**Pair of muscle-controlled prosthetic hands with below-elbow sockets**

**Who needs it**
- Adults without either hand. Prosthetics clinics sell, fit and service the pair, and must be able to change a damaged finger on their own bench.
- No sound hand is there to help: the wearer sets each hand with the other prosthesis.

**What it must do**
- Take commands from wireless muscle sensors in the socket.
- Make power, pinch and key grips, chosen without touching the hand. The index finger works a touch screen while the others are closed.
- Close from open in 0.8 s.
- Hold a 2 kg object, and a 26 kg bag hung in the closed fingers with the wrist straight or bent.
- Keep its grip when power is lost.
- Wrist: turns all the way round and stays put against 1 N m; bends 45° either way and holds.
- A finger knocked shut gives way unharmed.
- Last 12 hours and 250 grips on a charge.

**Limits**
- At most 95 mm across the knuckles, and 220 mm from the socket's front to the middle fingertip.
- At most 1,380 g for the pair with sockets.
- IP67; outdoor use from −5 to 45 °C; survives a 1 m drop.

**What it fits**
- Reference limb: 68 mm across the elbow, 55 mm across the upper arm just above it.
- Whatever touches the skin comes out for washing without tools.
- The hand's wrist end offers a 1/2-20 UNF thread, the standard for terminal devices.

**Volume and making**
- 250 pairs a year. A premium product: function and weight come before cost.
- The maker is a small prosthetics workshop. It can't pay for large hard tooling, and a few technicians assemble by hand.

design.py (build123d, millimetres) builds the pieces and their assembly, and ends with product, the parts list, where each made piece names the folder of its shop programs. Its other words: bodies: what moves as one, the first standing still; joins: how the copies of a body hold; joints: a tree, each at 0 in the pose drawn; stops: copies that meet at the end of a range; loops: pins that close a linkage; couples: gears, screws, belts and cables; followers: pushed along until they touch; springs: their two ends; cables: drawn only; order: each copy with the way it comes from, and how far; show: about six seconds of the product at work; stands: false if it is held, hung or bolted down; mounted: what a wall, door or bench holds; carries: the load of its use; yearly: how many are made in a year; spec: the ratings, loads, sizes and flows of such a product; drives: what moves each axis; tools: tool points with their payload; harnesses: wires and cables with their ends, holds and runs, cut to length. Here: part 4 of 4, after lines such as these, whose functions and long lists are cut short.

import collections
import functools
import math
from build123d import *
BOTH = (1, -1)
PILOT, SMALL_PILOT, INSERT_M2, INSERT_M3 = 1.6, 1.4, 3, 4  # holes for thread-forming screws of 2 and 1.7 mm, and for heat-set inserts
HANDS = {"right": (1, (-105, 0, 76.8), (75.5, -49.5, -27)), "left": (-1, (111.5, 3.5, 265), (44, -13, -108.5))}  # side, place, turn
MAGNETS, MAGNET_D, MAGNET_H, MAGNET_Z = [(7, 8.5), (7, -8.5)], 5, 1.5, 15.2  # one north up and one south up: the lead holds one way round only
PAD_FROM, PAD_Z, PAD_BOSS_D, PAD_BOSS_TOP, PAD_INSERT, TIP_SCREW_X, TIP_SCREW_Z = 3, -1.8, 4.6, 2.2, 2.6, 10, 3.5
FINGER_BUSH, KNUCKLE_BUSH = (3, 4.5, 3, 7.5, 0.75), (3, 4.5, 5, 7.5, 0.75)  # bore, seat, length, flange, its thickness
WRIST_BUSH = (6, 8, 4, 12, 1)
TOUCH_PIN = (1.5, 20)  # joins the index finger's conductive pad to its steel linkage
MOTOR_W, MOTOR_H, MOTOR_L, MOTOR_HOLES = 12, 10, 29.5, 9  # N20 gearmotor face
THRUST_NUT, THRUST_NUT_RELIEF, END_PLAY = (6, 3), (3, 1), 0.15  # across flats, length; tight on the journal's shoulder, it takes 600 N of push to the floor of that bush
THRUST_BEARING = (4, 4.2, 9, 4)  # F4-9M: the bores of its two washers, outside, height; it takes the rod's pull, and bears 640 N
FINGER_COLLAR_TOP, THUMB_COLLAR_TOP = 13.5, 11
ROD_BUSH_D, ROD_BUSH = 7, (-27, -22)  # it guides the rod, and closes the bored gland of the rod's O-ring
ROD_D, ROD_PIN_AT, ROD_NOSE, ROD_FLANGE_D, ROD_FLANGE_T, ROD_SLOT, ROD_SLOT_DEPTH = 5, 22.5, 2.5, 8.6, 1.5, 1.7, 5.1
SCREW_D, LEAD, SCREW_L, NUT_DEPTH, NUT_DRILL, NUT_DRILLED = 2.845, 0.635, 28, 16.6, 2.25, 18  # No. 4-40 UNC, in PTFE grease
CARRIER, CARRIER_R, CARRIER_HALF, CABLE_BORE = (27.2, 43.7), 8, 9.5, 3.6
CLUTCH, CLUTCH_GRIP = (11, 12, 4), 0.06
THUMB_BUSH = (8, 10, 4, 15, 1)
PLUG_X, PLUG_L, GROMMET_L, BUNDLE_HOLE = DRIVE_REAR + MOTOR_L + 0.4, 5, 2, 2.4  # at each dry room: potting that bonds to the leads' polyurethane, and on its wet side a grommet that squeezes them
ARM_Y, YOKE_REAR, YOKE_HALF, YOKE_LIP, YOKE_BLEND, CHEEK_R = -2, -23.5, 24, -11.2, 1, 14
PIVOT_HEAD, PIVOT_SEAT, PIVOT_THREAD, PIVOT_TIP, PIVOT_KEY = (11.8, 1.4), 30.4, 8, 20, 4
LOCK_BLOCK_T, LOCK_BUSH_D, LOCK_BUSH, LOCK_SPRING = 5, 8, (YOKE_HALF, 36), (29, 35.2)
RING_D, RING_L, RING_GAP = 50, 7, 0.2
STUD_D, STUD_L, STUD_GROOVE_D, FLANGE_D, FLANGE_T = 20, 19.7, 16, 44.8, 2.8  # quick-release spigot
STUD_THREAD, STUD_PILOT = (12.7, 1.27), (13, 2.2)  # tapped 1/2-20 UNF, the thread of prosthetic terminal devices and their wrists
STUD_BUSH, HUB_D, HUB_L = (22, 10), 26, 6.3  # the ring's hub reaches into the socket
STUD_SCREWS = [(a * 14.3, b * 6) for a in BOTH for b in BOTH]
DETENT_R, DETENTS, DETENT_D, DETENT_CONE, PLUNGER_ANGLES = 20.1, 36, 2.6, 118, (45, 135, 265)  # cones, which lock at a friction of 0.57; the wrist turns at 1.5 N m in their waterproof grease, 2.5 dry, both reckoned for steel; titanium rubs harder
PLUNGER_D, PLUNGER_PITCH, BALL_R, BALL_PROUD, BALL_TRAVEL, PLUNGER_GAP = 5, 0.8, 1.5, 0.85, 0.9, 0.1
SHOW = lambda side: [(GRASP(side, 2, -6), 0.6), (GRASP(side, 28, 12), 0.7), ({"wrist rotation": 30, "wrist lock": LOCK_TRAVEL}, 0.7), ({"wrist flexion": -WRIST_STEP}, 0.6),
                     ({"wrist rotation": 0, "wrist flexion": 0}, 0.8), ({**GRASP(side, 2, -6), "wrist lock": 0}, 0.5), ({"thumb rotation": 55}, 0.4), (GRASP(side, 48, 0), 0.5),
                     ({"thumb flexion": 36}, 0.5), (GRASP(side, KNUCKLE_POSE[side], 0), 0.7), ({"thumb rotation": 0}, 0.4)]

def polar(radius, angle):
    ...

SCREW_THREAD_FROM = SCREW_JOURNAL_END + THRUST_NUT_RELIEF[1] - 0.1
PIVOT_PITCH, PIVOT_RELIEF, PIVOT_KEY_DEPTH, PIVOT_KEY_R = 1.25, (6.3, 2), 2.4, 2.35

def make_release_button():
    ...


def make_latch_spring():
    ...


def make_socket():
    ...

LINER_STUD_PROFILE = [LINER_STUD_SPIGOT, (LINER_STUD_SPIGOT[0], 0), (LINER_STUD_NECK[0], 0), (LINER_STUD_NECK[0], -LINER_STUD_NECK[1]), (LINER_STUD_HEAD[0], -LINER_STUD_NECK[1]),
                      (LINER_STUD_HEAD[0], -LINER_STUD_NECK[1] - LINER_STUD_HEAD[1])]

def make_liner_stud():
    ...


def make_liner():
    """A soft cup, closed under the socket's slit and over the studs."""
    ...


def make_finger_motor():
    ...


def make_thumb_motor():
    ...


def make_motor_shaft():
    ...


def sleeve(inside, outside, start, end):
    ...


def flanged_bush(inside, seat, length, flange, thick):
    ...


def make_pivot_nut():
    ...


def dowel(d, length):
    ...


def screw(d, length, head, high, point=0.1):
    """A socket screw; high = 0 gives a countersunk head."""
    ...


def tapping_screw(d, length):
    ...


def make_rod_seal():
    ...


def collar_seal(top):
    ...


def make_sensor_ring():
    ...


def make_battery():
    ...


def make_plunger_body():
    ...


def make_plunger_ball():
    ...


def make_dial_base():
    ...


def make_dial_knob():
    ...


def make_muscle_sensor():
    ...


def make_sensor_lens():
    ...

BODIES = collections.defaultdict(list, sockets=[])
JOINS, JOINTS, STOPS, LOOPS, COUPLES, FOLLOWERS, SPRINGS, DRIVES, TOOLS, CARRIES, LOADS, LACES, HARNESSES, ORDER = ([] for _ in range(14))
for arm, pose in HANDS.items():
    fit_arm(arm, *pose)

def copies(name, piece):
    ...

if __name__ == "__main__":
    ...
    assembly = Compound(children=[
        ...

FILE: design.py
        *copies("Latch spring", make_latch_spring()),  # Latch spring
        *copies("Release button", make_release_button()),  # Release button
        *copies("Socket", make_socket()),  # Socket
        *copies("Liner", make_liner()),  # Liner
        *copies("Liner stud", make_liner_stud()),  # Liner stud
        *copies("Finger gearmotor", make_finger_motor()),  # Finger gearmotor
        *copies("Thumb gearmotor", make_thumb_motor()),  # Thumb gearmotor
        *copies("Motor shaft", make_motor_shaft()),  # Motor shaft
        *copies("Battery", make_battery()),  # Battery
        *copies("Plunger body", make_plunger_body()),  # Plunger body
        *copies("Plunger ball", make_plunger_ball()),  # Plunger ball
        *copies("Dial base", make_dial_base()),  # Dial base
        *copies("Dial knob", make_dial_knob()),  # Dial knob
        *copies("Muscle sensor", make_muscle_sensor()),  # Muscle sensor
        *copies("Sensor lens", make_sensor_lens()),  # Sensor lens
        *copies("Joint bush", flanged_bush(*FINGER_BUSH)),  # Joint bush
        *copies("Knuckle bush", flanged_bush(*KNUCKLE_BUSH)),  # Knuckle bush
        *copies("Pivot bush", flanged_bush(*WRIST_BUSH)),  # Pivot bush
        *copies("Thumb bush", flanged_bush(*THUMB_BUSH)),  # Thumb bush
        *copies("Rod bush", sleeve(ROD_D + 0.04, ROD_BUSH_D, 0, ROD_BUSH[1] - ROD_BUSH[0])),  # Rod bush
        *copies("Stud bush", sleeve(STUD_D + 0.02, STUD_BUSH[0], 0, STUD_BUSH[1])),  # Stud bush
        *copies("Thrust housing washer", sleeve(THRUST_BEARING[1], THRUST_BEARING[2], 0, THRUST_BEARING[3] - 1.25)),  # Thrust housing washer
        *copies("Thrust shaft washer", sleeve(THRUST_BEARING[0], THRUST_BEARING[2] - 0.2, THRUST_BEARING[3] - 1.2, THRUST_BEARING[3])),  # Thrust shaft washer
        *copies("Tolerance ring", sleeve(CLUTCH[0] - CLUTCH_GRIP, CLUTCH[1] + CLUTCH_GRIP, -CLUTCH[2] / 2, CLUTCH[2] / 2)),  # Tolerance ring
        *copies("Magnet", Cylinder(MAGNET_D / 2, MAGNET_H, align=(Align.CENTER, Align.CENTER, Align.MIN))),  # Magnet
        *copies("Rod seal", make_rod_seal()),  # Rod seal
        *copies("Finger collar seal", collar_seal(FINGER_COLLAR_TOP)),  # Finger collar seal
        *copies("Thumb collar seal", collar_seal(THUMB_COLLAR_TOP)),  # Thumb collar seal
        *copies("Lead potting", sleeve(BUNDLE_HOLE + 0.2, CABLE_BORE - 0.05, 0, PLUG_L)),  # Lead potting
        *copies("Lead grommet", sleeve(BUNDLE_HOLE, CABLE_BORE + 0.2, 0, GROMMET_L)),  # Lead grommet
        *copies("Sensor ring", make_sensor_ring()),  # Sensor ring
        *copies("Insert M1.6", sleeve(1.6, PAD_INSERT, -3, 0)),  # Insert M1.6
        *copies("Insert M2", sleeve(2, INSERT_M2, -3, 0)),  # Insert M2
        *copies("Insert M3", sleeve(3, INSERT_M3, -5, 0)),  # Insert M3
        *copies("Thin nut M8", make_pivot_nut()),  # Thin nut M8
        *copies("Touch pin", dowel(*TOUCH_PIN)),  # Touch pin
        *copies("Pin 2x5", dowel(2, 5)),  # Pin 2x5
        *copies("Pin 2x10", dowel(2, 10)),  # Pin 2x10
        *copies("Pin 2x12", dowel(2, 12)),  # Pin 2x12
        *copies("Pin 2x14", dowel(2, 14)),  # Pin 2x14
        *copies("Pin 2x18", dowel(2, 18)),  # Pin 2x18
        *copies("Pin 3x15", dowel(3, 15)),  # Pin 3x15
        *copies("Pin 3x18", dowel(3, 18)),  # Pin 3x18
        *copies("Screw M1.6x3", screw(1.6, 3, 3, 1.6)),  # Screw M1.6x3
        *copies("Screw M1.6x4", screw(1.6, 4, 3, 1.6)),  # Screw M1.6x4
        *copies("Screw M1.6x6", screw(1.6, 6, 3, 1.6)),  # Screw M1.6x6
        *copies("Screw M2x5", screw(2, 5, 3.8, 2)),  # Screw M2x5
        *copies("Screw M2x6", screw(2, 6, 3.8, 2)),  # Screw M2x6
        *copies("Countersunk screw M2x3", screw(2, 3, 4.5, 0)),  # Countersunk screw M2x3
        *copies("Countersunk screw M2x5", screw(2, 5, 4.5, 0)),  # Countersunk screw M2x5
        *copies("Countersunk screw M3x8", screw(3, 8, 6.7, 0)),  # Countersunk screw M3x8
        *copies("Tapping screw 2x5", tapping_screw(2, 5)),  # Tapping screw 2x5
        *copies("Tapping screw 2x6", tapping_screw(2, 6)),  # Tapping screw 2x6
        *copies("Tapping screw 2x10", tapping_screw(2, 10)),  # Tapping screw 2x10
        *copies("Countersunk tapping screw 1.7x3", screw(1.7, 3, 3.3, 0)),  # Countersunk tapping screw 1.7x3
        *copies("Countersunk tapping screw 1.7x5", screw(1.7, 5, 3.3, 0)),  # Countersunk tapping screw 1.7x5
        *copies("Countersunk tapping screw 1.7x6", screw(1.7, 6, 3.3, 0)),  # Countersunk tapping screw 1.7x6
        *copies("Countersunk tapping screw 1.7x7", screw(1.7, 7, 3.3, 0)),  # Countersunk tapping screw 1.7x7
        *copies("Countersunk tapping screw 1.7x8", screw(1.7, 8, 3.3, 0)),  # Countersunk tapping screw 1.7x8
        *copies("Countersunk tapping screw 2x8", screw(2, 8, 3.8, 0)),  # Countersunk tapping screw 2x8
    ])


def made(folder, material, finish, **more):
    return {"folder": folder, "material": material, "finish": finish, **more}


def bought(name, material, finish, grams, *threads):
    return {"bought": name, "material": material, "finish": finish, "grams": grams, **({"threads": list(threads)} if threads else {})}


def thread(male, d, pitch, start, end):
    return {"male": male, "d": d, "pitch": pitch, "from": list(start), "to": list(end)}


def plastite(d, length):
    return bought(f"countersunk thread-forming screw for plastics {d} x {length}, A2", "stainless steel", "blackened steel", 0.007 * d * d * length,
                  thread(True, d, -0.45 * d, (0, 0, -0.45 * d), (0, 0, -length)))


def hard_pin(kind, d, length, finish):
    return bought(f"{kind} {d} x {length}, hardened stainless steel", "stainless steel 420", finish, 0.006 * d * d * length)


NYLON = "PA12", "#26272b plastic"  # dyed; the walls of the sealed rooms are lacquered, which closes their pores
STAINLESS, SHEET_STEEL = ("stainless steel 303", "stainless steel"), ("stainless steel 304", "stainless steel")
HARD_STAINLESS, HARD_SHEET = ("stainless steel 420", "stainless steel"), ("stainless spring steel 301", "stainless steel")
FOAM = "foam", "black rubber"  # closed-cell EPDM
ALUMINIUM, BRONZE, BRASS = ("aluminium 6061-T6", "aluminium"), ("phosphor bronze", "bronze"), ("brass C360", "brass")
GRIP = "rubber NBR", "black rubber"
BUSH_PLASTIC = "filled pa6 with solid lubricant", "dark grey plastic"
THRUST = "thrust ball bearing F4-9M, 4 x 9 x 4, grooved races, stainless"
GEARMOTOR = "micro metal gear motor N20 high power, 20:1, 7.4 V, 1850 rpm, stall 0.048 N m, magnetic encoder"
MOTOR_THREADS = [thread(False, 1.6, 0.35, (s * MOTOR_HOLES / 2, 0, 0), (s * MOTOR_HOLES / 2, 0, -2)) for s in BOTH]
PLUNGER = "ball plunger M5 x 12, slot, stainless, heavy spring, 19 to 30 N"
DIAL = "lacing dial with ratchet and reel, 26 mm"
MUSCLE_SENSOR = "wireless EMG electrode pod, sealed, self-powered, 31 x 21 x 11"

product = {
    "name": "Wireless myoelectric prosthetic hands, left and right, on their sockets",
    "yearly": 250,
    "pieces": {
        "Back shell right": made("right_back_shell", *NYLON),
        "Palm cover right": made("right_palm_cover", *NYLON),
        "Knuckle cover right": made("right_knuckle_cover", *NYLON),
        "Worm bracket right": made("right_worm_bracket", *NYLON),
        "Back shell left": made("left_back_shell", *NYLON),
        "Palm cover left": made("left_palm_cover", *NYLON),
        "Knuckle cover left": made("left_knuckle_cover", *NYLON),
        "Worm bracket left": made("left_worm_bracket", *NYLON),
        "Palm gasket": made("palm_gasket", *FOAM),
        "Battery pad": made("battery_pad", *FOAM),
        "Palm pad": made("palm_pad", *GRIP),
        "Button": made("button", "silicone", "#b4c8dc plastic"),
        "Window": made("window", "acrylic", "#b4c8dc plastic"),
        "Main board": made("main_board", "FR4", "green"),
        "Charge contact": made("charge_contact", "brass C360", "gold"),
        "Drive housing": made("drive_housing", *NYLON),
        "Motor plate": made("motor_plate", *ALUMINIUM),
        "Gear guard": made("gear_guard", *NYLON),
        "Lead screw": made("lead_screw", *STAINLESS, threads=[thread(True, SCREW_D, LEAD, (0, 0, SCREW_THREAD_FROM), (0, 0, SCREW_L))]),
        "Screw gear": made("screw_gear", *STAINLESS),
        "Screw bush": made("screw_bush", *BRONZE),
        "Thrust nut": made("thrust_nut", *STAINLESS, threads=[thread(False, SCREW_D, LEAD, (0, 0, THRUST_NUT_RELIEF[1]), (0, 0, THRUST_NUT[1]))]),
        "Pinion": made("pinion", *BRASS),
        "Pushrod": made("pushrod", *BRONZE, threads=[thread(False, SCREW_D, LEAD, (0, 0, 0), (0, 0, NUT_DEPTH))]),
        "Slotted link": made("slotted_link", *HARD_SHEET),
        "Return spring long": made("long_spring", *HARD_SHEET),
        "Return spring medium": made("medium_spring", *HARD_SHEET),
        "Return spring short": made("short_spring", *HARD_SHEET),
        "Finger proximal long": made("long_proximal", *NYLON),
        "Finger distal long": made("long_distal", *NYLON),
        "Follower long": made("long_follower", *HARD_SHEET),
        "Finger proximal medium": made("medium_proximal", *NYLON),
        "Finger distal medium": made("medium_distal", *NYLON),
        "Follower medium": made("medium_follower", *HARD_SHEET),
        "Finger proximal short": made("short_proximal", *NYLON),
        "Finger distal short": made("short_distal", *NYLON),
        "Follower short": made("short_follower", *HARD_SHEET),
        "Finger pad": made("finger_pad", *GRIP),
        "Conductive finger pad": made("touch_pad", *GRIP),  # with conductive carbon black, for touch screens
        "Root plate": made("root_plate", *SHEET_STEEL),
        "Bright plate": made("bright_plate", *SHEET_STEEL),
        "Thumb housing": made("thumb_housing", *NYLON),
        "Thumb shell": made("thumb_shell", *NYLON),
        "Thumb pad": made("thumb_pad", *GRIP),
        "Thumb link": made("thumb_link", *HARD_SHEET),
        "Thumb carrier": made("thumb_carrier", *NYLON),
        "Thumb cap": made("thumb_cap", *NYLON),
        "Thumb shaft": made("thumb_shaft", *HARD_STAINLESS),
        "Worm wheel": made("worm_wheel", *BRONZE),
        "Worm": made("worm", *STAINLESS),
        "Worm case": made("worm_case", *ALUMINIUM),
        "Worm bush": made("worm_bush", *BRONZE),
        "Worm end bush": made("worm_end_bush", *BRONZE),
        "Shaft bush": made("shaft_bush", *BRONZE),
        "Tail bush": made("tail_bush", *BRONZE),
        "Clutch hub": made("clutch_hub", *HARD_STAINLESS),
        "Wrist yoke": made("wrist_yoke", "aluminium AlSi10Mg", "aluminium", threads=[thread(False, 3, 0.5, (YOKE_REAR, ARM_Y + y, z), (YOKE_REAR + 6.5, ARM_Y + y, z)) for z, y in STUD_SCREWS]),  # printed
        "Wrist pivot": made("wrist_pivot", "stainless steel 303", "blackened steel", threads=[thread(True, PIVOT_THREAD, PIVOT_PITCH, (0, 0, YOKE_HALF), (0, 0, PIVOT_SEAT - PIVOT_RELIEF[1]))]),
        "Index plate": made("index_plate", *HARD_SHEET),
        "Lock pin": made("lock_pin", "stainless steel 420", "blackened steel"),
        "Lock bush": made("lock_bush", *BRONZE),
        "Lock button": made("lock_button", "stainless steel 303", "blackened steel"),
        "Lock block": made("lock_block", *SHEET_STEEL, threads=[thread(False, PIVOT_THREAD, PIVOT_PITCH, (0, 0, 0), (0, 0, LOCK_BLOCK_T))]),
        "Lock spring": made("lock_spring", *HARD_SHEET),
        "Coupling stud": made("coupling_stud", "titanium Ti-6Al-4V", "stainless steel", threads=[thread(False, *STUD_THREAD, (0, 0, STUD_PILOT[1]), (0, 0, STUD_L))]),
        "Wrist ring": made("wrist_ring", *ALUMINIUM, threads=[thread(False, PLUNGER_D, PLUNGER_PITCH, (*polar(DETENT_R, a), FLANGE_T), (*polar(DETENT_R, a), RING_L)) for a in PLUNGER_ANGLES]),
        "Latch": made("latch", *HARD_SHEET),
        "Latch spring": made("latch_spring", *HARD_SHEET),
        "Release button": made("release_button", *NYLON),
        "Socket": made("socket", *NYLON),
        "Liner": made("liner", "silicone", "black rubber"),  # it is folded to pass the wings
        "Liner stud": made("liner_stud", *STAINLESS, threads=[thread(False, 2, 0.4, (0, 0, LINER_STUD_PROFILE[0][1]), (0, 0, LINER_STUD_PROFILE[-1][1]))]),
        "Finger gearmotor": bought(GEARMOTOR, "steel", "zinc steel", 10.5, *MOTOR_THREADS),
        "Thumb gearmotor": bought(GEARMOTOR, "steel", "zinc steel", 10.5, *MOTOR_THREADS),
        "Motor shaft": bought(GEARMOTOR, "steel", "steel", 1.5),
        "Battery": bought("lithium polymer battery pack 2S, 7.4 V, 0.8 Ah, with protection, balancer and thermistor", "lithium cell", "blue plastic", 36),
        "Plunger body": bought(PLUNGER, "stainless steel", "stainless steel", 1.4, thread(True, PLUNGER_D, PLUNGER_PITCH, (0, 0, -12), (0, 0, 0))),
        "Plunger ball": bought(PLUNGER, "hardened stainless steel 420", "stainless steel", 0.11),
        "Dial base": bought(DIAL, "PA6", "black plastic", 2),
        "Dial knob": bought(DIAL, "PA6", "black plastic", 3),
        "Muscle sensor": bought(MUSCLE_SENSOR, "PC", "black plastic", 9),
        "Sensor lens": bought(MUSCLE_SENSOR, "PC", "#b4c8dc plastic", 0.1),
        "Joint bush": bought("flanged plain bush 3 x 4.5 x 3, flange 7.5, plastic", *BUSH_PLASTIC, 0.07),
        "Knuckle bush": bought("flanged plain bush 3 x 4.5 x 5, flange 7.5, plastic", *BUSH_PLASTIC, 0.09),
        "Pivot bush": bought("flanged composite bush 6 x 8 x 4, flange 12, PTFE on bronze", *BRONZE, 1.1),
        "Thumb bush": bought("flanged plain bush 8 x 10 x 4, flange 15, plastic", *BUSH_PLASTIC, 0.33),
        "Rod bush": bought("plain bush 5 x 7 x 5, plastic", *BUSH_PLASTIC, 0.13),
        "Stud bush": bought("plain bush 20 x 22 x 10, PTFE on bronze", *BRONZE, 5),
        "Thrust housing washer": bought(THRUST, *HARD_STAINLESS, 0.7),
        "Thrust shaft washer": bought(THRUST, *HARD_STAINLESS, 0.4),
        "Tolerance ring": bought("tolerance ring 11 x 12 x 4, torque limiter, slips at 2 N m", *HARD_SHEET, 0.2),
        "Magnet": {"bought": "MAGNET 5x1.5"},
        "Rod seal": {"bought": "ORING 5x1"},
        "Finger collar seal": bought("O-ring 23 x 1.5, NBR 70", "rubber NBR", "black rubber", 0.16),
        "Thumb collar seal": bought("O-ring 21 x 1.5, NBR 70", "rubber NBR", "black rubber", 0.15),
        "Lead potting": bought("polyurethane potting compound", "resin", "black plastic", 0.04),
        "Lead grommet": bought("six-hole wire grommet 3.8 x 2, for leads of 0.7", "rubber EPDM", "black rubber", 0.02),
        "Sensor ring": bought("O-ring 27 x 2.5, NBR 70", "rubber NBR", "black rubber", 0.55),
        "Insert M1.6": {"bought": "INSERT M1.6x3"},
        "Insert M2": {"bought": "INSERT M2x3"},
        "Insert M3": {"bought": "INSERT M3x5"},
        "Thin nut M8": {"bought": "ISO4035 M8", "material": "stainless steel", "finish": "stainless steel"},
        "Touch pin": hard_pin("dowel pin", *TOUCH_PIN, "stainless steel"),
        "Pin 2x5": hard_pin("dowel pin", 2, 5, "stainless steel"),
        "Pin 2x10": hard_pin("end-knurled pin", 2, 10, "stainless steel"),
        "Pin 2x12": hard_pin("end-knurled pin", 2, 12, "stainless steel"),
        "Pin 2x14": hard_pin("end-knurled pin", 2, 14, "stainless steel"),
        "Pin 2x18": hard_pin("end-knurled pin", 2, 18, "stainless steel"),
        "Pin 3x15": hard_pin("end-knurled pin", 3, 15, "blackened steel"),
        "Pin 3x18": hard_pin("end-knurled pin", 3, 18, "blackened steel"),
        "Screw M1.6x3": {"bought": "ISO4762 M1.6x3", "material": "stainless steel", "finish": "stainless steel"},
        "Screw M1.6x4": {"bought": "ISO4762 M1.6x4", "material": "stainless steel", "finish": "blackened steel"},
        "Screw M1.6x6": {"bought": "ISO4762 M1.6x6", "material": "stainless steel", "finish": "stainless steel"},
        "Screw M2x5": {"bought": "ISO4762 M2x5", "material": "stainless steel", "finish": "stainless steel"},
        "Screw M2x6": {"bought": "ISO4762 M2x6", "material": "stainless steel", "finish": "stainless steel"},
        "Countersunk screw M2x3": {"bought": "ISO10642 M2x3", "material": "stainless steel", "finish": "stainless steel"},
        "Countersunk screw M2x5": {"bought": "ISO10642 M2x5", "material": "stainless steel", "finish": "stainless steel"},
        "Countersunk screw M3x8": {"bought": "ISO10642 M3x8", "material": "stainless steel", "finish": "stainless steel"},
        "Tapping screw 2x5": {"bought": "TAPPING 2x5", "material": "stainless steel", "finish": "stainless steel"},
        "Tapping screw 2x6": {"bought": "TAPPING 2x6", "material": "stainless steel", "finish": "stainless steel"},
        "Tapping screw 2x10": {"bought": "TAPPING 2x10", "material": "stainless steel", "finish": "stainless steel"},
        "Countersunk tapping screw 1.7x3": plastite(1.7, 3),
        "Countersunk tapping screw 1.7x5": plastite(1.7, 5),
        "Countersunk tapping screw 1.7x6": plastite(1.7, 6),
        "Countersunk tapping screw 1.7x7": plastite(1.7, 7),
        "Countersunk tapping screw 1.7x8": plastite(1.7, 8),
        "Countersunk tapping screw 2x8": plastite(2, 8),
    },
    # Machine screws, wrist pivots and plungers are fitted with thread lock.
    # "glue" is retaining compound on bushes and gears, high-strength thread lock on the thrust nuts, epoxy on metal in nylon and in the yoke, soft sealant round the contacts and tape on the battery
    # "press" is heat-setting on an insert, and rubber squeezed into a groove on the button and the sensors' O-rings
    "bodies": dict(BODIES), "joins": JOINS, "joints": JOINTS, "stops": STOPS, "loops": LOOPS, "couples": COUPLES, "followers": FOLLOWERS, "springs": SPRINGS,
    "drives": DRIVES, "tools": TOOLS, "carries": CARRIES,
    # In each hand: VM, 7.4 V, 3 A from the battery through its socket BT1, a 4 A fuse and a reverse-polarity switch; +3V3, 50 mA, from U5, 30 mA of it through Q2 to the encoders (VENC).
    # Finger motors: bridges U2 and U3, sockets J1 to J4. Thumb motors: bridge U4, sockets J5 and J6. Each draws 0.2 A closing freely, 0.5 A at its rating,
    # and its limit of 1.7 A for a tenth of a second as it tightens; U1 reads each current, ramps the starts and tightens the digits in turn, which keeps the sum under 3 A.
    # A motor's six-wire lead also feeds its encoder and brings both channels to the radio controller U1. The sensors have no wires.
    # Screws and worm hold without current, so there is no brake; a long press on the button switches off bridges and encoders. U6 charges the battery from a 9 V lead.
    "cables": LACES, "harnesses": HARNESSES, "order": ORDER,
    "stands": False, "mounted": [f"Socket-{k + 1}" for k in range(len(HANDS))],  # the wearer's forearms hold the sockets
    "show": [{"move": {f"{side} {name}": value for side in HANDS for name, value in SHOW(side)[k][0].items()}, "seconds": seconds} for k, (_, seconds) in enumerate(SHOW("right"))],
    "spec": {"grams": (540 + 150) * len(HANDS), "volts": 7.4, "ip": 67, "run_hours": 12, "use": "outdoor, wet", "celsius": [-5, 45], "drop_mm": 1000,
             "loads": LOADS, "mates": [[f"Coupling stud-{k + 1}", "1/2-20"] for k in range(len(HANDS))]},
}
